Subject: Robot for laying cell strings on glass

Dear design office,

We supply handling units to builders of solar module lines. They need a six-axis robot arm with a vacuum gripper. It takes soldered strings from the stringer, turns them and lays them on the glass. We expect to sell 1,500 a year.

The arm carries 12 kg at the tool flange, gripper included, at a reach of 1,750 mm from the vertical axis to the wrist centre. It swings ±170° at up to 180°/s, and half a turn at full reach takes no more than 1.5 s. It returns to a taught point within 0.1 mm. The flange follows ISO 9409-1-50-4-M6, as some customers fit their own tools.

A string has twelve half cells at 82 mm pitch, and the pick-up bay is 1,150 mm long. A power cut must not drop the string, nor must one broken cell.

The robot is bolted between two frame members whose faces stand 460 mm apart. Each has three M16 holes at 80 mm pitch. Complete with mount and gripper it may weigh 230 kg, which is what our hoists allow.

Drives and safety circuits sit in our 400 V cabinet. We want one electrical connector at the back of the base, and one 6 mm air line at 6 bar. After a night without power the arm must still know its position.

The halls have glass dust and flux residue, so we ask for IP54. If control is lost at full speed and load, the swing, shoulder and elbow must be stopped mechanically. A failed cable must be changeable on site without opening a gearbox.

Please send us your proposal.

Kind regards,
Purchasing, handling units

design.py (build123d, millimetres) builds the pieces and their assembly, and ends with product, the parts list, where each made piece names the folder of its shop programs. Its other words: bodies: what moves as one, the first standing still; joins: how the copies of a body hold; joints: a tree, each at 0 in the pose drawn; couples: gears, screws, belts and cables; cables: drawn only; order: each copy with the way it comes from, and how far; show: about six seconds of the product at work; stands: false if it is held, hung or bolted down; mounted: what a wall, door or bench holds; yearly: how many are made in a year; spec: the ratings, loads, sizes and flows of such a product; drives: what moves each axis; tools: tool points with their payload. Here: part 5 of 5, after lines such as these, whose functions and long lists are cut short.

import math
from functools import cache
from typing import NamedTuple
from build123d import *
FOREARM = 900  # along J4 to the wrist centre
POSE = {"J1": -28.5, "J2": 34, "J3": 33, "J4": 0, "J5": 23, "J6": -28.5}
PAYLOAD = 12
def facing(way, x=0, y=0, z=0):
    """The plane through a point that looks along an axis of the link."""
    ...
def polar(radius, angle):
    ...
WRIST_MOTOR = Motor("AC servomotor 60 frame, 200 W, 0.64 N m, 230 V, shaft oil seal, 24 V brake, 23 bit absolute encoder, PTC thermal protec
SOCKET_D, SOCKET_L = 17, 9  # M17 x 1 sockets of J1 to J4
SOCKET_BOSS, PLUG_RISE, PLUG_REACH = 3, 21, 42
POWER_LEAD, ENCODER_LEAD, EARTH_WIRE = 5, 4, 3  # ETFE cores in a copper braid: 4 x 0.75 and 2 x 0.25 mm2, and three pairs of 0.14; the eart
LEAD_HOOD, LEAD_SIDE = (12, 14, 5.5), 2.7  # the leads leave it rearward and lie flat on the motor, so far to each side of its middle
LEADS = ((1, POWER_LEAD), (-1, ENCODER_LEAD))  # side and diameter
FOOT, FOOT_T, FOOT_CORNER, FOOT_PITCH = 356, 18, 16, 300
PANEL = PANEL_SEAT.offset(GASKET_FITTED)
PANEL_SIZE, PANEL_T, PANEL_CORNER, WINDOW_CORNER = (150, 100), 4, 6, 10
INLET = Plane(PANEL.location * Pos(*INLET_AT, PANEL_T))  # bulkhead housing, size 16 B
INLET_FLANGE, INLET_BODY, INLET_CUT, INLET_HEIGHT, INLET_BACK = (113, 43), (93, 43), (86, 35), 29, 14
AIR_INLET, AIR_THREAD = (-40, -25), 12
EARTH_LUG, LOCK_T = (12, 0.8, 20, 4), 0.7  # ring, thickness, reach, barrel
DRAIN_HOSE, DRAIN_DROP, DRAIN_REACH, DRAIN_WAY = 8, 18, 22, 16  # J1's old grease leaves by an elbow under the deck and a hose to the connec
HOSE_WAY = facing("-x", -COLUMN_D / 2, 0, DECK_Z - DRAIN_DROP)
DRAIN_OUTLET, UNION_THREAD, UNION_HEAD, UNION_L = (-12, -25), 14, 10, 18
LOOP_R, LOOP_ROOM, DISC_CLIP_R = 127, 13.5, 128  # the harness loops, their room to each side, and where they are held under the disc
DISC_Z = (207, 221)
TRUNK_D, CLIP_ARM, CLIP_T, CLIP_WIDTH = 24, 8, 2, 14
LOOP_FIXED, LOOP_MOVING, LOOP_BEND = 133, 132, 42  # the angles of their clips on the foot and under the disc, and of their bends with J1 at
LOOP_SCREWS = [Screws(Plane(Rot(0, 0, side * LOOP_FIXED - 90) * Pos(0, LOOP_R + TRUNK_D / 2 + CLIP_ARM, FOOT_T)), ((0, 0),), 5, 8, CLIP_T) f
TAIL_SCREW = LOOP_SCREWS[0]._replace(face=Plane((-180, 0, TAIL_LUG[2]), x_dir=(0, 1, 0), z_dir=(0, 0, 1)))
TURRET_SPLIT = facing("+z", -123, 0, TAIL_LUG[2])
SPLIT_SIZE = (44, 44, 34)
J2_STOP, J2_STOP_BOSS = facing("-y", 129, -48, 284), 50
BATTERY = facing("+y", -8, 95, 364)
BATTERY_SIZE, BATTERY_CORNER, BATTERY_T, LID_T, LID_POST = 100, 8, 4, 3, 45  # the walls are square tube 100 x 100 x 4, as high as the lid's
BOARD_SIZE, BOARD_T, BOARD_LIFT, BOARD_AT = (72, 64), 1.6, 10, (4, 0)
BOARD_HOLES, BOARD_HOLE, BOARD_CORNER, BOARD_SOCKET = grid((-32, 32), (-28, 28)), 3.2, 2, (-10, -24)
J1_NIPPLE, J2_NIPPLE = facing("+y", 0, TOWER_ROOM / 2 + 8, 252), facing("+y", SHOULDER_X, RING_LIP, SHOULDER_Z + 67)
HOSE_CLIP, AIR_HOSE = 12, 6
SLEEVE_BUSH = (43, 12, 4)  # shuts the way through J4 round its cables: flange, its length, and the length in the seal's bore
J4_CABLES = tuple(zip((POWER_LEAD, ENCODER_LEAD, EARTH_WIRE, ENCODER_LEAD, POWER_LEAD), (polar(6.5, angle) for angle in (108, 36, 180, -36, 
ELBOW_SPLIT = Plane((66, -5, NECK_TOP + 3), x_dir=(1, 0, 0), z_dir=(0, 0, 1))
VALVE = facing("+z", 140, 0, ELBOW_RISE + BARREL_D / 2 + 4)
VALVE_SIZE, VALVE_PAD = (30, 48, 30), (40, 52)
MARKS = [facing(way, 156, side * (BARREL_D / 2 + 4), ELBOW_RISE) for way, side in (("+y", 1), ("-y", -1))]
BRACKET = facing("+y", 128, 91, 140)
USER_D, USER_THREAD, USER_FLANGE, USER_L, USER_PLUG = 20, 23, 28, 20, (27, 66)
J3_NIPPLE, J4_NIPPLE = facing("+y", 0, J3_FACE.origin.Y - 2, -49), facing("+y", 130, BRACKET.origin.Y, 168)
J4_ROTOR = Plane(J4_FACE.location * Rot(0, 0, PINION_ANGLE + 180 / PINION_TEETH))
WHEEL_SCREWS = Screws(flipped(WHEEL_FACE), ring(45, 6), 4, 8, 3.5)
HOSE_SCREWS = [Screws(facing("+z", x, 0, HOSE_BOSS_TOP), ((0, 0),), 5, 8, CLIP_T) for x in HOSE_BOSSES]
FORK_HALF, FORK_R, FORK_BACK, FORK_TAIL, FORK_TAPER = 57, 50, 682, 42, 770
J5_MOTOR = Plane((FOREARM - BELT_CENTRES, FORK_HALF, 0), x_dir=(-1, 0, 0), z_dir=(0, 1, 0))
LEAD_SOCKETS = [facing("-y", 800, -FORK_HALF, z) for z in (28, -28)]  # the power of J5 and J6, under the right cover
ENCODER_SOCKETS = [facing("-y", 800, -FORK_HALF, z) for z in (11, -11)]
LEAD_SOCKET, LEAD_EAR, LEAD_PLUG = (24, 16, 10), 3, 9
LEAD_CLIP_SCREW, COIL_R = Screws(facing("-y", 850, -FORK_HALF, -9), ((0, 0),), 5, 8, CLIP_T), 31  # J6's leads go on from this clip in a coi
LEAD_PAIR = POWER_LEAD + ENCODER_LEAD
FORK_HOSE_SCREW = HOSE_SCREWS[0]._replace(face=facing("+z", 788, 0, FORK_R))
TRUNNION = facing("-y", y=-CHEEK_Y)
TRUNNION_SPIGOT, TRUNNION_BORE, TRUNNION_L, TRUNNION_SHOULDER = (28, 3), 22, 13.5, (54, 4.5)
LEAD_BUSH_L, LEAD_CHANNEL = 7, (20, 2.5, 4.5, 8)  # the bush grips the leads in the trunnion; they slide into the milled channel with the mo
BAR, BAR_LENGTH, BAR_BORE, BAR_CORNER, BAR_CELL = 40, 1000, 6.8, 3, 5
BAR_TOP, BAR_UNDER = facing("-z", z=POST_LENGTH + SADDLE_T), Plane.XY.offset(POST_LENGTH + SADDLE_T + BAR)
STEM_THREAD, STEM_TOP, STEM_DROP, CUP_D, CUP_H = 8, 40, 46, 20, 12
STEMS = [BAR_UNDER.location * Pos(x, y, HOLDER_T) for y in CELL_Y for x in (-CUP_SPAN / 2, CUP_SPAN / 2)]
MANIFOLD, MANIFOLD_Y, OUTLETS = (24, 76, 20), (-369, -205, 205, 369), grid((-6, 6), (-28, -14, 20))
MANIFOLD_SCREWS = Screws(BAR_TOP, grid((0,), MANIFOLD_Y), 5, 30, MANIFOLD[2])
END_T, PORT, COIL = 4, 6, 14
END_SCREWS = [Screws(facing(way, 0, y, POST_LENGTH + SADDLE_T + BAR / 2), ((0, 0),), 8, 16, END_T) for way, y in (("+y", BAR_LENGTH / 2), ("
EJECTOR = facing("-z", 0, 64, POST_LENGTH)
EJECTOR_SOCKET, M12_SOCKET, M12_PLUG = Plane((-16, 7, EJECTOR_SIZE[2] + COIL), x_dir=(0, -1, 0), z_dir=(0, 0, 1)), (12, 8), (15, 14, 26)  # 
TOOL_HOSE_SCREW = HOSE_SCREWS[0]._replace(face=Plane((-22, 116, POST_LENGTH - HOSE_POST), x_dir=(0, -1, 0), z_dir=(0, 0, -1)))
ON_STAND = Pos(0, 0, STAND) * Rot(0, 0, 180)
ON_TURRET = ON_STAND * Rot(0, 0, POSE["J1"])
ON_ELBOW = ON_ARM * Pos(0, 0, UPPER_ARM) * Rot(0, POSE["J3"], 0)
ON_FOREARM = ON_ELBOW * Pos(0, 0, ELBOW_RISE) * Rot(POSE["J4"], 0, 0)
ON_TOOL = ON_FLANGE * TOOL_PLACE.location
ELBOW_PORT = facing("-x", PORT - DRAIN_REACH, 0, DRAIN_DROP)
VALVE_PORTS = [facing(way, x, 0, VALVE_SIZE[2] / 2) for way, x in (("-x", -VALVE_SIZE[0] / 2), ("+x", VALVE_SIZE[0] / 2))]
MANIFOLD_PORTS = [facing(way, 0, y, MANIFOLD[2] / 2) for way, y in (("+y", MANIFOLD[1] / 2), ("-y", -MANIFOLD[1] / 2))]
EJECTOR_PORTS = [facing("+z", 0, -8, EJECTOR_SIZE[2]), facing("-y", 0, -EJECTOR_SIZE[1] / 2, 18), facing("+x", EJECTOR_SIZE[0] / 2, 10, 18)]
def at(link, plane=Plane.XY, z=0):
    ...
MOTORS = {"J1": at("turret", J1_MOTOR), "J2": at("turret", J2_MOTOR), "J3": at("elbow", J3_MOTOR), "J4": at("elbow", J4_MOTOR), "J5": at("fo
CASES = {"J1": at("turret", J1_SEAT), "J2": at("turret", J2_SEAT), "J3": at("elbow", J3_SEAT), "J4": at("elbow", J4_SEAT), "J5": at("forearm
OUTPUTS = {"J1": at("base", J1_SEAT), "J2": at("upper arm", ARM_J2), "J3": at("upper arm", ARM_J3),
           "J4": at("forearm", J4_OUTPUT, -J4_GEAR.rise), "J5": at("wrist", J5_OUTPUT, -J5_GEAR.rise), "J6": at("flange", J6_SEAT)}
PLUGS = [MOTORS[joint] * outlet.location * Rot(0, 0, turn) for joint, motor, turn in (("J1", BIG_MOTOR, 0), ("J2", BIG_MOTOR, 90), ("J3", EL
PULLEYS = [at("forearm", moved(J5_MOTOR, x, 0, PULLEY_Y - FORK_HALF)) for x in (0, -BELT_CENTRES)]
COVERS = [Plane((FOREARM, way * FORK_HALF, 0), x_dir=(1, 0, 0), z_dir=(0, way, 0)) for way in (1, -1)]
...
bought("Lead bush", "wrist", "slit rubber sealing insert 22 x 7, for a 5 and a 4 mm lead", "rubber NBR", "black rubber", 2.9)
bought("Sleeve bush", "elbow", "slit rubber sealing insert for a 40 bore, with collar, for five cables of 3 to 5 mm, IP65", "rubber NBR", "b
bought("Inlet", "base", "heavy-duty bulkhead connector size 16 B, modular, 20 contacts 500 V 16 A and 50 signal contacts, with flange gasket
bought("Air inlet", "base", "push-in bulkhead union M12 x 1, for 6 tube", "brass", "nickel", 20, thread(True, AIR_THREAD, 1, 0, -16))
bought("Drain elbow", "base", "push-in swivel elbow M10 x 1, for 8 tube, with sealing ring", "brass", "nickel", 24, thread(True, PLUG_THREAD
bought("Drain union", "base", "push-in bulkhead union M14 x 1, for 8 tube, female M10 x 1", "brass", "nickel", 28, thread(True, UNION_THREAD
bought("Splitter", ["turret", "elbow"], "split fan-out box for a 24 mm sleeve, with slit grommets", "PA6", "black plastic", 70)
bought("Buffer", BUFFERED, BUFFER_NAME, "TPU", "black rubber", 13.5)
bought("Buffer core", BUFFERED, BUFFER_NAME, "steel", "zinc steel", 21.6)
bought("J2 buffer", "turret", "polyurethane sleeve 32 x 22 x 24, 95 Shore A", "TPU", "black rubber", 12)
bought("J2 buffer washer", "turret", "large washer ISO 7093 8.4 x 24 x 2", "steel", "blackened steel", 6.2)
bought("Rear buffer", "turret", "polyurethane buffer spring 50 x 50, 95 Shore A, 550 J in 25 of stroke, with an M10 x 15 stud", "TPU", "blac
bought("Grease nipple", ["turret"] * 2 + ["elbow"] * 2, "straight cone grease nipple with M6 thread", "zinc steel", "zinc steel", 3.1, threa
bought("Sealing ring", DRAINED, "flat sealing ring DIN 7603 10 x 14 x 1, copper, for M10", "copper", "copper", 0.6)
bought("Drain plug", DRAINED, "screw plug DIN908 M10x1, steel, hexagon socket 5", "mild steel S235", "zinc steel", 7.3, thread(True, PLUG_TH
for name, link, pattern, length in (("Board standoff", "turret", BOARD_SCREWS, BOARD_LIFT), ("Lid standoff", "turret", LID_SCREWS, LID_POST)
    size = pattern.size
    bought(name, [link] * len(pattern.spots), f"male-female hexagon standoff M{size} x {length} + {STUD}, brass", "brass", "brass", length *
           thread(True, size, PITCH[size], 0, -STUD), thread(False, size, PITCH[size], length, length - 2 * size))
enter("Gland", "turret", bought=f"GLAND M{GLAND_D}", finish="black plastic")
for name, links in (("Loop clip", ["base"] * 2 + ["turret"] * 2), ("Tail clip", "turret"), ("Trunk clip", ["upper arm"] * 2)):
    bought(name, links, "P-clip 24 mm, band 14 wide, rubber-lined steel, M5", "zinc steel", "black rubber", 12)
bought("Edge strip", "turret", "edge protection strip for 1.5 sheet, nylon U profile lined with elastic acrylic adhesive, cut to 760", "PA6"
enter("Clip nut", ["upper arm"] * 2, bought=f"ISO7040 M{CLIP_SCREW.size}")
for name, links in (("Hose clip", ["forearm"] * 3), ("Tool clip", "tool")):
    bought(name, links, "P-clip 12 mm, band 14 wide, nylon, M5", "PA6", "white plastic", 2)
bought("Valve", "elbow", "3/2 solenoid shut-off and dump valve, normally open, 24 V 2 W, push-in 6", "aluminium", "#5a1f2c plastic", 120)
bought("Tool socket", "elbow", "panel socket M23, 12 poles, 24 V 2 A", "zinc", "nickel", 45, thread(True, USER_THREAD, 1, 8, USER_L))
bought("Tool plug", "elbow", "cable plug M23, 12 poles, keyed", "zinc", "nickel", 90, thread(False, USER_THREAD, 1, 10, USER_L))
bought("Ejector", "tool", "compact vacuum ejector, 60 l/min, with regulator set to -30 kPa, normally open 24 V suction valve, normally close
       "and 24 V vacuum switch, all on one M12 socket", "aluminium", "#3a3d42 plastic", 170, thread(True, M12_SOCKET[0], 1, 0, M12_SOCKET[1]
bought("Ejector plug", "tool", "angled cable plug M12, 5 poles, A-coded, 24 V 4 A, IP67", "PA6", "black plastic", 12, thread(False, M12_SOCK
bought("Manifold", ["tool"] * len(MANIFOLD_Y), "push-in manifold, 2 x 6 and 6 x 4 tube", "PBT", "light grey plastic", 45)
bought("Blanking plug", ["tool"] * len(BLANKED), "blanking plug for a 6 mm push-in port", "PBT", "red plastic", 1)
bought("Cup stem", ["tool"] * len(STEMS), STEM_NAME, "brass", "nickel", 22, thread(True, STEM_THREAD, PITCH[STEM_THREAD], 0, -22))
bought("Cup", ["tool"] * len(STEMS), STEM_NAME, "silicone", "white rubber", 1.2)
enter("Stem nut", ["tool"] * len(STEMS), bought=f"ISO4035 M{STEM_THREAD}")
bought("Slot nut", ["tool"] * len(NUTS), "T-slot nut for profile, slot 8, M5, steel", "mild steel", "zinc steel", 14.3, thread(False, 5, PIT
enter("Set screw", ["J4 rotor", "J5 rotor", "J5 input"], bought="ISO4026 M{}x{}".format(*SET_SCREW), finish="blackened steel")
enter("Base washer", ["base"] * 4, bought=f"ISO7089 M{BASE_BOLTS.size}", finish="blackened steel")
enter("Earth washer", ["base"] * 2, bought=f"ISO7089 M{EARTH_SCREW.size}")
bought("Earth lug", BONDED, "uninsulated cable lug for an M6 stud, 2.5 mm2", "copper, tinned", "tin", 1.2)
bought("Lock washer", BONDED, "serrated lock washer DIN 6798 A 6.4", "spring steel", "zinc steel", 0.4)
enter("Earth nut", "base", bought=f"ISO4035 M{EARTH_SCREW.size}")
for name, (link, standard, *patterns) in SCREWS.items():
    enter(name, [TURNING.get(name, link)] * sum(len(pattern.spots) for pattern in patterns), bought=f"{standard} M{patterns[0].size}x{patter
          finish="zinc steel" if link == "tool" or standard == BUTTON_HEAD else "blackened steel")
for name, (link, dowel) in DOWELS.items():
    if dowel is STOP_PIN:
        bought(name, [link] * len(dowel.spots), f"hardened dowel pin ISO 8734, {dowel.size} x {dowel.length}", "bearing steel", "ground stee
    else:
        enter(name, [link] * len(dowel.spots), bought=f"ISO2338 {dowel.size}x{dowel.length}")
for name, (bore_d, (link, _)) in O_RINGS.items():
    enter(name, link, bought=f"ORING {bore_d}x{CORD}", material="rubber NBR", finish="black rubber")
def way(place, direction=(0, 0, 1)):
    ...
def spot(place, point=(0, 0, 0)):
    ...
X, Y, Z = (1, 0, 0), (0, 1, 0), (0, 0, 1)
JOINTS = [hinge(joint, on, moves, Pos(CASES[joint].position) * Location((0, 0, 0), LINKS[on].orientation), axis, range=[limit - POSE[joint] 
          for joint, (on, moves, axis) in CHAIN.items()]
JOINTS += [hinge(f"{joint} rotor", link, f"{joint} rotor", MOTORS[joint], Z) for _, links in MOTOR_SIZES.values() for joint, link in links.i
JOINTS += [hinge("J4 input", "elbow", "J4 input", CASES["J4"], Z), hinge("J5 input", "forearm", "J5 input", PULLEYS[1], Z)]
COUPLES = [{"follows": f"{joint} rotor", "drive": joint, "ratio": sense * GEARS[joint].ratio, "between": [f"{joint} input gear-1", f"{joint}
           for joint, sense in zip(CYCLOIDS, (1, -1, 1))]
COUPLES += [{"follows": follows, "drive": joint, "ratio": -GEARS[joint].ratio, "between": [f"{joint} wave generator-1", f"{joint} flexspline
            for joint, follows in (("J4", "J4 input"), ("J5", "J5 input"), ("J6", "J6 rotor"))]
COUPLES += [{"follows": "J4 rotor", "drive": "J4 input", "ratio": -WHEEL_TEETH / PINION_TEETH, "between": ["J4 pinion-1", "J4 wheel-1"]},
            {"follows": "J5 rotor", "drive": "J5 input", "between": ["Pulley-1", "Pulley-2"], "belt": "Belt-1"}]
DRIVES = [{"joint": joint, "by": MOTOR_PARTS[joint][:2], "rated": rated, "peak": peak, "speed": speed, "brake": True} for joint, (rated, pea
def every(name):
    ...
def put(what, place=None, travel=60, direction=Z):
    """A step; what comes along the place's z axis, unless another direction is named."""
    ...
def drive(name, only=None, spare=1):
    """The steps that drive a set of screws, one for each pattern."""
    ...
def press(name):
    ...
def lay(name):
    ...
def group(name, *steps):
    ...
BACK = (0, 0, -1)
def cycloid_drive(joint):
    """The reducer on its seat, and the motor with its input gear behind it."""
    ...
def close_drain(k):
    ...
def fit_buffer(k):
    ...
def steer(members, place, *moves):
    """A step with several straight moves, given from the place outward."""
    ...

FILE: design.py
def bond(k, screw):
    return [steer([f"Earth lug-{k}"], LUGS[k - 1], (0, 0, 10), (-10, 0, 0), (0, 0, 70)), put(f"Lock washer-{k}", LUGS[k - 1], 80), *drive(screw, spare=70)]


def plug_in(first, last):
    return put(copies("Angled plug", first, last), PLUGS[first - 1], 15)


# The cables are threaded one at a time by their plugs, and then zipped into their sleeves. The two loops are clipped to the turret on the bench; once it is screwed down, they are laid
# in their troughs from the open sides and clipped to the foot. The skirt's halves go on after them; to change a loop, one half comes off.
# The wrist motors' leads are drawn in ahead of them, and bushes and splitters are shut round the cables last.
ORDER = group(
    "robot",
    group("stand", put("Stand beam"), [put(f"Stand flange-{k + 1}", STAND_FLANGES[k], 20) for k in (0, 1)], put("Seat plate", ON_STAND)), put("@stand"), press("Base dowel"),
    group("right skirt", put("Right skirt"), put("Seam strip", ON_STAND, 20, (-1, 0, 0))),
    group("loop guide", put("Loop guide"), put("Guide flange", ON_TURRET, 20)),
    group("swing", put("Turret"), press("Stop pin"), cycloid_drive("J1"), cycloid_drive("J2"), put("Rear buffer", ON_TURRET, 60), put("Stop blade", ON_TURRET, 15, BACK), drive("Blade screw"), put("@loop guide", ON_TURRET, 110, BACK), drive("Guide screw"),
          put("Edge strip", ON_TURRET, 70, BACK),
          [put(name, at("turret", J2_STOP), 45) for name in ("J2 stop pin", "J2 buffer", "J2 buffer washer")], drive("J2 buffer screw"), put(copies("Grease nipple", 1, 2), at("turret", J1_NIPPLE), 20),
          put(copies("Loop clip", 3, 4), ON_TURRET, 20, BACK), drive("Disc clip screw"), put("Tail clip", ON_TURRET, 20), drive("Tail clip screw")),
    group("pedestal", put("Base"), put("Loop shelf", ON_STAND, 20), drive("Shelf screw"), bond(2, "Base bond screw"), drive("Side screw"),
          put("@swing", ON_STAND, 120), drive("J1 carrier screw"), put("Drain elbow", GREASE_PORTS[0], 110),
          [put(f"Loop clip-{k + 1}", at("base", screw.face), 150, Y) for k, screw in enumerate(LOOP_SCREWS)], drive("Loop clip screw"),
          put("@right skirt", ON_STAND, 200, (0, -1, 0)), put("Skirt", ON_STAND, 200, Y), drive("Skirt screw"), drive("Seam screw")),
    put("@pedestal", ON_STAND), put("Base washer", ON_STAND, 250), put(copies("Base bolt", 1, 2), ON_STAND, 520), put(copies("Base bolt", 3, 4), ON_STAND, 250),
    put("Rating plate", at("base", RATING), 10),
    group("connector plate", put("Connector plate"), put("Inlet", at("base", PANEL), 30), drive("Inlet screw"), put("Air inlet", at("base", PANEL), 25), put("Earth washer-1", at("base", PANEL), 10), drive("Earth stud"),
          [put(name, LUGS[0], 15) for name in ("Earth washer-2", "Earth lug-1", "Lock washer-1", "Earth nut")], put("Drain union", UNION, 25), close_drain(1)),
    put("Plate gasket", at("base", PANEL), 10), put("@connector plate", at("base", PANEL), 30), drive("Connector plate screw"),
    group("upper arm", put("Upper arm"), fit_buffer(1), fit_buffer(2), bond(3, "Arm bond screw")),
    put("@upper arm", OUTPUTS["J2"]), drive("J2 carrier screw"), close_drain(2),
    group("J4 reducer", put(REDUCER_PARTS["J4"]), lay("J4 seat O-ring"), lay("J4 output O-ring"), put("J4 wheel", at("elbow", WHEEL_SCREWS.face), 15), drive("J4 wheel screw")),
    group("J4 motor", put(MOTOR_PARTS["J4"]), lay("J4 motor O-ring"), put("J4 pinion", MOTORS["J4"], 40), put("Set screw-1", at("elbow", J4_ROTOR), 10, X)),
    group("elbow", put("Elbow housing"), put("Shaft seal", at("elbow", SEAL_SEAT), 20, BACK), put("@J4 reducer", CASES["J4"]), drive("J4 housing screw"),
          put("@J4 motor", MOTORS["J4"], 50, BACK), drive("J4 motor screw"), cycloid_drive("J3"), put(copies("Grease nipple", 3, 4), at("elbow", J3_NIPPLE), 10), close_drain(4)),
    put("@elbow", OUTPUTS["J3"], 60, BACK), drive("J3 carrier screw"), close_drain(3),
    put("J4 adapter", OUTPUTS["J4"], 40), drive("Adapter screw"), press("Tube dowel"), lay("Sleeve O-ring"), put("Cable sleeve", OUTPUTS["J4"], 120), drive("Sleeve screw"),
    put("Forearm tube", OUTPUTS["J4"], 30), drive("Tube screw"),
    group("J6 motor", put(MOTOR_PARTS["J6"]), lay("J6 motor O-ring"), put("J6 wave generator", MOTORS["J6"], 30), drive("J6 gear screw")),
    group("J6 reducer", put(REDUCER_PARTS["J6"]), lay("J6 seat O-ring")),
    group("J6 drive", put("Wrist nose"), put("@J6 motor", MOTORS["J6"], 40, BACK), drive("J6 motor screw"), put("@J6 reducer", CASES["J6"], 50), drive("J6 housing screw"),
          put("Tool flange", CASES["J6"], 20), drive("Flange screw")),
    group("J5 motor", put(MOTOR_PARTS["J5"]), put("Motor plate", MOTORS["J5"], 35), drive("J5 motor screw"), put("Pulley-1", MOTORS["J5"], 35), put("Set screw-2", PULLEYS[0], 10, X)),
    group("trunnion", put("Trunnion"), put(["Bearing outer ring", "Bearing inner ring", "Bearing balls"], BEARING, 15)),
    group("tilting body", put("Tilting body"), press("Nose dowel")),
    group("wrist", put("Wrist fork"), press("Fork dowel"), put("@tilting body", ON_FOREARM, 150, X), put(REDUCER_PARTS["J5"], CASES["J5"], 30, BACK), drive("J5 housing screw"), drive("J5 output screw"),
          put("@J6 drive", CASES["J6"], 130), drive("Nose screw"), put("@trunnion", BEARING, 30), drive("Trunnion screw"), put("Lead bush", LEAD_BUSH, 20),
          put("Pulley-2", PULLEYS[1], 30), put("Set screw-3", PULLEYS[1], 10, X), put("@J5 motor", MOTORS["J5"], 120), {"put": ["Belt-1"], "in_place": "wound"}, drive("Motor plate screw"),
          put(["Lead socket", "Encoder socket", "Lead clip"], at("forearm", COVERS[1]), 15), drive("Lead socket screw"), drive("Lead clip screw")),
    put("@wrist", OUTPUTS["J4"], 30), drive("Fork screw"), [put(name, LUGS[3], 15) for name in ("Earth lug-4", "Lock washer-4")], drive("Fork bond screw"), put("Sleeve bush", at("elbow", J4_BACK), 20, BACK),
    put("Splitter-1", ON_TURRET, 20), drive("Turret splitter screw"), put("Splitter-2", ON_ELBOW, 20), drive("Elbow splitter screw"),
    plug_in(1, 2), plug_in(3, 4), plug_in(5, 6), steer(copies("Angled plug", 7, 8), PLUGS[6], (0, 0, SOCKET_L + 0.5), (-250, 0, 0)), put(["Lead plug", "Encoder plug"], at("forearm", COVERS[1]), 15),
    *[[group(f"clamp {k + 1}", put(f"Harness clamp-{k + 1}"), put(f"Trunk clip-{k + 1}", at("upper arm", TRUNK_CLIPS[k]), 10), drive("Trunk clip screw", k),
             put(f"Clip nut-{k + 1}", at("upper arm", TRUNK_CLIPS[k]), 10)),
       put(f"@clamp {k + 1}", at("upper arm", CLAMPS[k]), 40), *drive("Clamp screw", k)] for k in (0, 1)],
    group("battery box", put("Battery plate"), put("Battery wall", at("turret", BATTERY), 20)), put("@battery box", at("turret", BATTERY), 20), drive("Battery plate screw", spare=40),
    put(["Board standoff", "Lid standoff"], at("turret", BATTERY), 50), put("Backup board", at("turret", BATTERY), 50), drive("Board screw", spare=40),
    put("Gland", at("turret", BATTERY_GLAND), 15), put("Battery gasket", at("turret", BATTERY), 20), put("Battery lid", at("turret", BATTERY)), drive("Lid screw"),
    *[[put(f"{name}-{k + 1}", at("forearm", COVERS[k]), 40) for name in ("Cover gasket", "Wrist cover")] for k in (0, 1)], drive("Cover screw"),
    [put(f"Zero mark-{k + 1}", at("elbow", MARKS[k]), 10) for k in (0, 1)], drive("Mark screw"), put("Valve", ON_ELBOW, 20), drive("Valve screw"),
    group("tool socket", put("Socket bracket"), put("Tool socket", at("elbow", TOOL_SOCKET), 20), drive("Socket screw")),
    put("@tool socket", at("elbow", BRACKET), 20), drive("Bracket screw"), put("Tool plug", at("elbow", TOOL_SOCKET), 20), put("Hose clip", ON_FOREARM, 20), drive("Hose clip screw"),
    group("tool post", put("Tool post"), press("Tool dowel")), put("@tool post", ON_TOOL, 20), drive("Post screw"),
    group("saddle", put("Saddle"), press("Saddle dowel"), press("Bar dowel"), put("Ejector", at("tool", EJECTOR), 20), drive("Ejector screw")), put("@saddle", ON_TOOL, 20), drive("Saddle screw"),
    group("bar", put("Bar"), put("Slot nut", ON_TOOL, BAR_LENGTH, Y), [put(f"End plate-{k + 1}", at("tool", END_SCREWS[k].face), 10) for k in (0, 1)], drive("End screw"),
          put("Manifold", at("tool", BAR_TOP), 20), drive("Manifold screw"), [put(f"Blanking plug-{k + 1}", BLANKED[k], 10) for k in (0, 1)],
          put("Cup holder", ON_TOOL, 20), drive("Holder screw"), put(["Cup stem", "Cup"], ON_TOOL, 50), put("Stem nut", ON_TOOL, 50, BACK)),
    put("@bar", ON_TOOL, 20), drive("Bar screw"), [put(name, at("tool", EJECTOR), 10) for name in ("Hose standoff", "Tool clip")], drive("Tool clip screw"), put("Ejector plug", EJECTOR_PLUG, 10),
)["steps"]


# ================================================================ cables and hoses
def via(link, point, heading, plane=Plane.XY):
    """A point of a cable on a link, or on a plane of it, with the way that the cable runs there."""
    place = at(link, plane)
    return ["flange" if link == "tool" else link, spot(place, point), way(place, Vector(heading).normalized())]


def port(link, place, out, leaving=True, axis=Z):
    """Where a cable leaves a plug or port, or enters it."""
    return ["flange" if link == "tool" else link, spot(place, out), way(place, Vector(axis) * (1 if leaving else -1))]


def round_column(link, angle, z, sense, slope=0, radius=LOOP_R):
    return via(link, (*polar(radius, angle), z), (*polar(math.cos(math.radians(slope)), angle + 90 * sense), math.sin(math.radians(slope))))

def cable(diameter, finish, *through):
    return {"d": diameter, "finish": finish, "through": list(through)}


def to_plug(k):
    return port("turret" if k < 4 else "elbow", PLUGS[k], (PLUG_REACH, 0, PLUG_RISE), False, X)


def in_trunk_clip(k, sense, along=0):
    return via("upper arm", (along, -TRUNK_D / 2 - CLIP_ARM, TRUNK_D / 2 + CLIP_T), (sense, 0, 0), TRUNK_CLIPS[k])


def in_clip(link, screw, bundle, lift=0, sense=1):
    return via(link, (0, -bundle / 2 - CLIP_ARM, bundle / 2 + CLIP_T + lift), (sense, 0, 0), screw.face)


def in_hose_clips(lift):
    return [in_clip("forearm", screw, HOSE_CLIP, lift) for screw in (*HOSE_SCREWS, FORK_HOSE_SCREW)]


def j1_loop(side):
    """From the inlet round the column and up to its clip under the disc. Its bend rolls on by half of J1's turn."""
    low, high, turn = FOOT_T + IN_LOOP_CLIP, DISC_Z[0] - IN_LOOP_CLIP, side * POSE["J1"]
    bend, sweep = LOOP_BEND + turn / 2, math.degrees((high - low) / 2 / LOOP_R)
    lower = [round_column("base", side * angle, low, -side) for angle in (LOOP_FIXED, (LOOP_FIXED + bend) / 2, bend)]
    rise = [round_column("base", side * (bend - polar(sweep, slope - 90)[0]), (low + high) / 2 + polar((high - low) / 2, slope - 90)[1], -side, slope) for slope in (45, 90, 135)]
    upper = [round_column("turret", side * angle, high, side, 0, radius) for angle, radius in ((bend - turn, LOOP_R), ((bend - turn + LOOP_MOVING) / 2, LOOP_R), (LOOP_MOVING, DISC_CLIP_R))]
    return [via("base", (side * 15, 0, -INLET_BACK), BACK, INLET), via("base", (-205, side * 15, 58), (1, 0, -0.15)), via("base", (-136, side * 46, 42), (1, side, -0.2)), *lower, *rise, *upper]


def at_lug(k, link, leaving=True):
    return port(link, LUGS[k], (EARTH_LUG[2], 0, EARTH_LUG[3] / 2), leaving, X)


def on_motor(joint, link, side, back, leaving=True):
    """Where a wrist motor's lead lies on it, so far behind its hood."""
    return port(link, MOTORS[joint], ((WRIST_MOTOR.frame + LEAD_HOOD[2]) / 2, side * LEAD_SIDE, WRIST_MOTOR.sockets[0][1] - LEAD_HOOD[0] / 2 - back), not leaving)


def under_cover(x, z, height, heading):
    """A point over the fork's right face, where the leads are plugged."""
    return via("forearm", (x - FOREARM, z, height), heading, facing("-y", FOREARM, -FORK_HALF))


def at_connector(socket, end, height, across=0):
    return via("forearm", (end * LEAD_SOCKET[0] / 2, across, height), X, socket)


def through_forearm(k):
    """From the splitter through its hole in the bush, down the tube, where J4 twists it, and out of the fork's cable bay."""
    (y, z), row = J4_CABLES[k][1], 5.5 * (2 - k)
    return [via("elbow", (y, z, ELBOW_SPLIT.origin.X + LONG - J4_BACK.origin.X), Z, J4_BACK), via("elbow", (y, z, SLEEVE_BUSH[2]), Z, J4_BACK), via("forearm", (215, y, z), X),
            via("forearm", (676, -6, row), X), via("forearm", (701, -31, row), (0, -1, 0)), under_cover(701, row, -5, Z), under_cover(721, row, IN_PLUG, X)]


def wrist_socket(joint, side):
    return (LEAD_SOCKETS if side > 0 else ENCODER_SOCKETS)[joint == "J6"]


def j5_lead(side):
    x, z = J5_MOTOR.origin.X - (WRIST_MOTOR.frame + LEAD_HOOD[2]) / 2, side * LEAD_SIDE
    return [on_motor("J5", "forearm", side, 0), under_cover(x, z, IN_SOCKET - 3 * POWER_LEAD, Z), under_cover(x + 3 * POWER_LEAD, z, IN_SOCKET, X), at_connector(wrist_socket("J5", side), -1, IN_SOCKET)]


def j6_lead(side):
    """From its connector through the clip, round the coil, and through the trunnion's bush to the motor; the power lead runs outside."""
    off, bend = side * LEAD_SIDE, 3 * POWER_LEAD
    turns = [(COIL_R + off, angle, 8 + angle / 45, 0, 0.04) for angle in range(-90, 361, 45)] + [(COIL_R + 3 + off, 60, 18.5, 0, 0.06), (COIL_R - 2 + off, 120, 20, 35, 0)]
    coil = [under_cover(FOREARM + polar(radius, angle)[0], polar(radius, angle)[1], height, (*polar(1, angle + 90 + inward), climb)) for radius, angle, height, inward, climb in turns]
    return [at_connector(wrist_socket("J6", side), 1, IN_SOCKET, -4.5), via("forearm", (0, -LEAD_PAIR / 2 - CLIP_ARM - (side + 1) * ENCODER_LEAD / 4 - (side - 1) * POWER_LEAD / 4, LEAD_PAIR / 2 + CLIP_T), X, LEAD_CLIP_SCREW.face),
            *coil, via("wrist", (-bend, -off, TRUNNION_L + bend + 3), (1, -0.5, -0.3), TRUNNION), *[via("wrist", (0, -off, z), BACK, TRUNNION) for z in (TRUNNION_L, TRUNNION_L - LEAD_BUSH_L)],
            on_motor("J6", "wrist", side, 4, False), on_motor("J6", "wrist", side, 0, False)]


def from_splitter(link, point, heading):
    return via(link, point, heading, TURRET_SPLIT if link == "turret" else ELBOW_SPLIT)


def cup_hose(outlet, stem):
    start, end = Vector(outlet), (stem * Pos(0, 0, -STEM_TOP)).position
    crown = (start + end) / 2
    return cable(4, HOSE, via("tool", start, BACK), via("tool", (crown.X, crown.Y, start.Z - 14 - (end - start).length / 5), (end.X - start.X, end.Y - start.Y, 0)), via("tool", end, Z))


def manifold_port(k, end, leaving):
    return port("tool", ON_TOOL * MANIFOLD_SCREWS.feet()[k] * MANIFOLD_PORTS[end].location, (0, 0, PORT), leaving)


def ejector_port(k, leaving):
    return port("tool", at("tool", EJECTOR) * EJECTOR_PORTS[k].location, (0, 0, PORT), leaving)


SLEEVE, POWER, SIGNAL, HOSE, EARTH = "#9aa0a8 rubber", "#d9662a rubber", "black rubber", "#e8e8e4 rubber", "#b8c21e rubber"
LONG, WIDE, HIGH = SPLIT_SIZE[0] / 2, SPLIT_SIZE[1] / 2, SPLIT_SIZE[2]
IN_LOOP_CLIP, IN_SOCKET, IN_PLUG = CLIP_T + TRUNK_D / 2, LEAD_SOCKET[2] / 2, LEAD_SOCKET[2] + LEAD_PLUG / 2
OUTLET_ROWS = [sorted((tuple((foot * Pos(x, y, MANIFOLD[2] + PORT)).position) for foot in MANIFOLD_SCREWS.feet() for x, y in OUTLETS if x * side > 0), key=lambda point: point[1]) for side in (-1, 1)]
TO_ARM = [*j1_loop(1), round_column("turret", 146, 205, 1, 42, 129), via("turret", (-146, 43, 236), (-0.8, -1, 0.4)), in_clip("turret", TAIL_SCREW, TRUNK_D, sense=-1), via("turret", (-135, -173, 237), (0.4, -1, 0.1)),
          via("turret", (-11, -275, 286), (1, -0.1, 0.5)), via("upper arm", (-14, -245, -101), (0.2, 0.6, 1)), in_trunk_clip(0, -1), in_trunk_clip(0, -1, -52)]  # the trunk's way, with slack for J2
# Supply: the cabinet feeds everything through the inlet. It holds the breaker and each rail's fuse, and its two-channel stop circuit cuts the drives and drops the brakes.
#   400 V, three phases, 16 A peak, from drives 1 to 3: the J1, J2 and J3 motors, each by its power cable and M17 plug.
#   230 V, three phases, 8 A peak, from drive 4: the J4 motor, by its power cable and M17 plug.
#   230 V, three phases, 4.5 A peak, from drives 5 and 6: the J5 and J6 motors, each by its screened power lead and sealed power connector.
#   24 V, 4 A, from the cabinet's brake outputs: the six brakes, by a pair in each power cable or lead.
#   5 V, 1 A, from the drives: the six encoders, each by a screened cable or lead and a connector of its own, with a pair each for data, 5 V and battery;
#     the backup board's cells, behind diodes and a 100 mA fuse, keep their count.
#   The PTC in each winding is read by its encoder, and trips the drive.
#   24 V, 1 A, from the cabinet's I/O: the dump valve by its lead; the ejector's suction valve, blow-off valve and vacuum switch by the tool socket, a lead of five cores and the M12 plug.
#   Earth: from the inlet to the plate's stud and to the base, by two wires of the trunk to the upper arm and to the wrist fork (0.03 ohm), and by a core of each power cable or lead
#     to the motors and the castings that they are screwed to.
#   Air, 6 bar: inlet, trunk, dump valve, ejector; vacuum from there by the manifolds to the cups. The dump valve stays open at work, and only vents the tool for service.
#     To pick, neither of the ejector's coils is on, so a power cut keeps the grip. To lay, the suction valve shuts and the blow-off valve puts line air into the cups, behind the non-return valve.
#   The trunk holds J3's 8 and 6, J4's 6 and 6, the wrist's 5 and 4 twice, the hose, 5 for the tool, 4 for the valve and two of 3 for earth: 61% of its section.
#   The other holds J1's and J2's 10 and 7, and 5 from the battery: 56%.
# The trunk's loops at J2 and J3 are so long that they bend on 3.5 diameters or more over the whole range.
# The loop of the tool's hose and lead is long enough to wind a full turn round the post, either way, with J5 at either end
CABLES = [
    cable(TRUNK_D, SLEEVE, *TO_ARM, via("upper arm", (0, -102, 175), Z), via("upper arm", (0, -96, 460), Z),
          in_trunk_clip(1, 1, -52), in_trunk_clip(1, 1), via("upper arm", (16, -229, 681), (0.5, -1, 1)), via("upper arm", (111, -267, 770), (1, 0.4, 0.5)),  # slack for J3
          via("upper arm", (177, -153, 781), (0, 1, -0.2)), from_splitter("elbow", (0, -WIDE, HIGH / 2), (-0.5, 1, -0.5))),
    cable(TRUNK_D, SIGNAL, *j1_loop(-1), round_column("turret", -151, 211, -1, 42, 133), from_splitter("turret", (-6, -WIDE, HIGH / 2), (-0.2, 1, 0.6))),
    cable(AIR_HOSE, HOSE, via("base", (*AIR_INLET, PANEL_T - 16), BACK, PANEL), via("base", (-235, -22, 86), (1, 0.7, -0.3)), via("base", (-185, 12, 68), (1, 0.7, -0.4))),  # runs on inside the trunk's sleeve
    cable(DRAIN_HOSE, HOSE, port("base", GREASE_PORTS[0] * ELBOW_PORT.location, (0, 0, PORT)), via("base", (0, 0, 10), Z, HOSE_WAY), port("base", UNION, (0, 0, -UNION_L))),
    cable(EARTH_WIRE, EARTH, at_lug(0, "base"), via("base", (-281, 4, 99), X), via("base", (-269, 2, 88), BACK), via("base", (0, -13, -INLET_BACK), Z, INLET)),
    cable(EARTH_WIRE, EARTH, at_lug(1, "base"), via("base", (36, 8, -INLET_BACK), Z, INLET)),
    cable(EARTH_WIRE, EARTH, *TO_ARM, via("upper arm", (0, -98, 114), Y), at_lug(2, "upper arm", False)),  # inside the trunk's sleeve as far as the arm
    cable(10, POWER, from_splitter("turret", (10, 2, HIGH), Z), to_plug(0)),
    cable(7, SIGNAL, from_splitter("turret", (10, -13, HIGH), Z), via("turret", (-74, -10, 390), (0.35, 0, 1)), to_plug(1)),
    cable(10, POWER, from_splitter("turret", (-2, 13, HIGH), Z), via("turret", (-134, 60, 306), (0.35, 1, 0)), via("turret", (-30, 160, 286), (1, 0.35, 0)), to_plug(2)),
    cable(7, SIGNAL, from_splitter("turret", (-13, 8, HIGH), Z), via("turret", (-152, 56, 314), (0.35, 1, 0)), via("turret", (-40, 180, 292), (1, 0.55, 0)), to_plug(3)),
    cable(5, POWER, from_splitter("turret", (-12, -8, HIGH), Z), via("turret", (-150, 70, 362), (0.4, 0.8, 0.5)), via("turret", (0, 0, 22), BACK, BATTERY_GLAND), via("turret", (0, 0, -8), BACK, BATTERY_GLAND),
          via("turret", (BOARD_AT[0] + BOARD_SOCKET[0], BOARD_SOCKET[1], BATTERY_T + BOARD_LIFT + 5), X, BATTERY)),
    cable(8, SIGNAL, from_splitter("elbow", (4, WIDE, 6), Y), via("elbow", (68, 88, 113), Y), to_plug(4)),
    cable(6, SIGNAL, from_splitter("elbow", (-6, WIDE, 6), Y), via("elbow", (60, 110, 113), Y), to_plug(5)),
    cable(6, SIGNAL, from_splitter("elbow", (-LONG, -10, 8), (-1, 0, 0)), to_plug(6)),
    cable(6, SIGNAL, from_splitter("elbow", (-LONG, -17, 22), (-1, 0, 0)), via("elbow", (2, -24, 112), (-1, 0, -0.5)), to_plug(7)),
    cable(5, SIGNAL, from_splitter("elbow", (14, WIDE, 6), Y), via("elbow", (80, 88, 107), Y), via("elbow", (0, 0, -10), Z, TOOL_SOCKET)),
    cable(AIR_HOSE, HOSE, from_splitter("elbow", (10, 2, HIGH), Z), via("elbow", (76, -2, 181), Z), port("elbow", at("elbow", VALVE) * VALVE_PORTS[0].location, (0, 0, PORT), False)),
    cable(4, SIGNAL, from_splitter("elbow", (-2, 2, HIGH), Z), via("elbow", (64, -2, 185), Z), via("elbow", (-11, 0, VALVE_SIZE[2] + COIL / 2), X, VALVE)),
    *[cable(diameter, POWER if side > 0 else SIGNAL, *through_forearm(2 + way * (3 + side) // 2), at_connector(wrist_socket(joint, side), -1, IN_PLUG)) for joint, way in (("J5", -1), ("J6", 1)) for side, diameter in LEADS],
    cable(EARTH_WIRE, EARTH, *through_forearm(2), under_cover(800, 0, IN_SOCKET, (1, 0, -0.15)), at_lug(3, "forearm", False)),
    *[cable(diameter, POWER if side > 0 else SIGNAL, *lead(side)) for lead in (j5_lead, j6_lead) for side, diameter in LEADS],
    cable(AIR_HOSE, HOSE, port("elbow", at("elbow", VALVE) * VALVE_PORTS[1].location, (0, 0, PORT)),  # a bow for J4, and a loop for J5 and J6
          via("forearm", (215, 40, 86), (0.5, 1, -0.2)), via("forearm", (275, 100, 42), (1, -0.1, -0.1)), via("forearm", (336, 40, 69), (0.4, -1, 0.2)), *in_hose_clips(2.8),
          via("forearm", (904, -24, 92), (1, 0, 0.4)), via("tool", (168, 108, -64), (0.6, 0.8, 0.7)), via("tool", (150, 246, 4), (-0.9, 0.6, 0.1)),
          via("tool", (11, 219, -3), (-0.7, -0.8, 0)), via("tool", (-14, 165, 2), (0.1, -1, 0.3)), in_clip("tool", TOOL_HOSE_SCREW, HOSE_CLIP, -2.8), ejector_port(0, False)),
    cable(5, SIGNAL, via("elbow", (0, 0, USER_PLUG[1]), Z, TOOL_SOCKET),  # the same for the ejector's lead
          via("forearm", (254, 88, -78), (1, -0.5, -0.9)), via("forearm", (325, 72, -97), (1, 0, 0.3)), via("forearm", (352, 80, 0), (-0.3, -0.4, 1)), via("forearm", (347, 29, 51), (0.3, -1, 0.4)),
          *in_hose_clips(-3.2), via("forearm", (904, -20, 82), (1, 0, 0.4)), via("tool", (160, 104, -56), (0.6, 0.8, 0.6)), via("tool", (144, 240, -4), (-0.9, 0.6, 0)),
          via("tool", (12, 214, -12), (-0.7, -0.8, 0)), via("tool", (-14, 160, -8), (0.1, -1, 0.4)), in_clip("tool", TOOL_HOSE_SCREW, HOSE_CLIP, 3.2), port("tool", EJECTOR_PLUG, (M12_PLUG[2], 0, M12_PLUG[1]), False, X)),
    cable(AIR_HOSE, HOSE, ejector_port(1, True), via("tool", (0, 126, 54), (0, 1, 0.25)), manifold_port(1, 0, False)),
    cable(AIR_HOSE, HOSE, ejector_port(2, True), via("tool", (42, 30, 48), (0, -1, 0)), via("tool", (40, -30, 48), (-0.15, -1, 0)), via("tool", (2, -126, 54), (-0.1, -1, 0.25)), manifold_port(2, 1, False)),
    cable(AIR_HOSE, HOSE, manifold_port(1, 1, True), manifold_port(0, 0, False)),
    cable(AIR_HOSE, HOSE, manifold_port(2, 0, True), manifold_port(3, 1, False)),
    *[cup_hose(outlet, stem) for side, row in enumerate(OUTLET_ROWS) for outlet, stem in zip(row, STEMS[side::2])],
]

product = {
    "name": "Six-axis layup robot with vacuum bar",
    "yearly": 1500,
    "pieces": PIECES,
    "bodies": BODIES,
    "joins": [
        *[[beam, "Seat plate-1", "weld"] for beam in every("Stand beam")],  # MIG fillets
        *[[beam, flange, "weld"] for beam in every("Stand beam") for flange in every("Stand flange")],
        ["Seam strip-1", "Right skirt-1", "weld"],  # spot welds along one edge
        ["Battery wall-1", "Battery plate-1", "weld"],  # a fillet all round, outside
        *[[flange, "Loop guide-1", "weld"] for flange in every("Guide flange")],  # stitches, outside
        ["Rating plate-1", "Base-1", "glue"],
        ["Edge strip-1", "Loop guide-1", "glue"],  # by its own lining, after plating
        ["Shaft seal-1", "Elbow housing-1", "press"],
        ["Lead bush-1", "Trunnion-1", "press"],
        ["Sleeve bush-1", "Elbow housing-1", "press"],
        ["J2 stop pin-1", "Turret-1", "press"],
        ["Blanking plug-1", "Manifold-1", "press"],
        ["Blanking plug-2", "Manifold-4", "press"],
        ["Bearing inner ring-1", "Trunnion-1", "press"],
        *[[dowel, seat, "press"] for name, seat in (("Base dowel", "Seat plate-1"), ("J1 dowel", "J1 reducer carrier-1"), ("J2 dowel", "J2 reducer carrier-1"), ("J3 dowel", "J3 reducer carrier-1"),
                                                    ("Tube dowel", "J4 adapter-1"), ("Fork dowel", "Wrist fork-1"), ("Nose dowel", "Tilting body-1"), ("Tool dowel", "Tool post-1"),
                                                    ("Stop pin", "Turret-1"), ("Saddle dowel", "Saddle-1"), ("Bar dowel", "Saddle-1")) for dowel in every(name)],
    ],
    "joints": JOINTS,
    "couples": COUPLES,
    "drives": DRIVES,
    "tools": [{"on": "Tool flange-1", "at": spot(ON_TOOL), "payload_kg": PAYLOAD}],
    "cables": CABLES,
    "order": ORDER,
    "show": [
        {"move": {"J2": -14, "J3": -4, "J5": 18}, "seconds": 0.7},
        {"move": {"J1": 100, "J6": 10}, "seconds": 1.2},
        {"move": {"J2": 4, "J3": -8, "J5": 4}, "seconds": 0.7},
        {"move": {"J2": -24, "J3": -26, "J5": 50}, "seconds": 0.8},
        {"move": {"J1": -75, "J4": 25, "J6": 180}, "seconds": 1.6},
        {"move": {"J1": 0, "J2": -10, "J3": -2, "J4": 0, "J5": 12}, "seconds": 1},
        {"move": {"J2": 0, "J3": 0, "J5": 0}, "seconds": 0.6},
    ],
    "stands": False,
    "mounted": every("Stand beam"),  # their end flanges are bolted between the long members of the cell's frame
    "spec": {
        "grams": 200000,  # an estimate: 160 kg for the arm, 36 for the stand, 4 for the bar
        "volts": 400,
        "watts": 4500,
        "ip": 54,  # of motors, plugs, gear rooms, battery box, forearm and wrist; the skirt and the upper arm's cable way are only covered, and the inlet's back is open
        "loads": [{"on": "Tool flange-1", "newtons": round(2 * 9.81 * PAYLOAD), "way": [0, 0, -1], "at": spot(ON_TOOL)}],  # the rated load at 2 g
        "flows": [{"of": "air", "bar": 6, "in": spot(at("base", PANEL), (*AIR_INLET, PANEL_T + 14)), "out": spot(at("tool", EJECTOR) * EJECTOR_PORTS[0].location, (0, 0, PORT - 2)), "bore": 4}],
    },
}
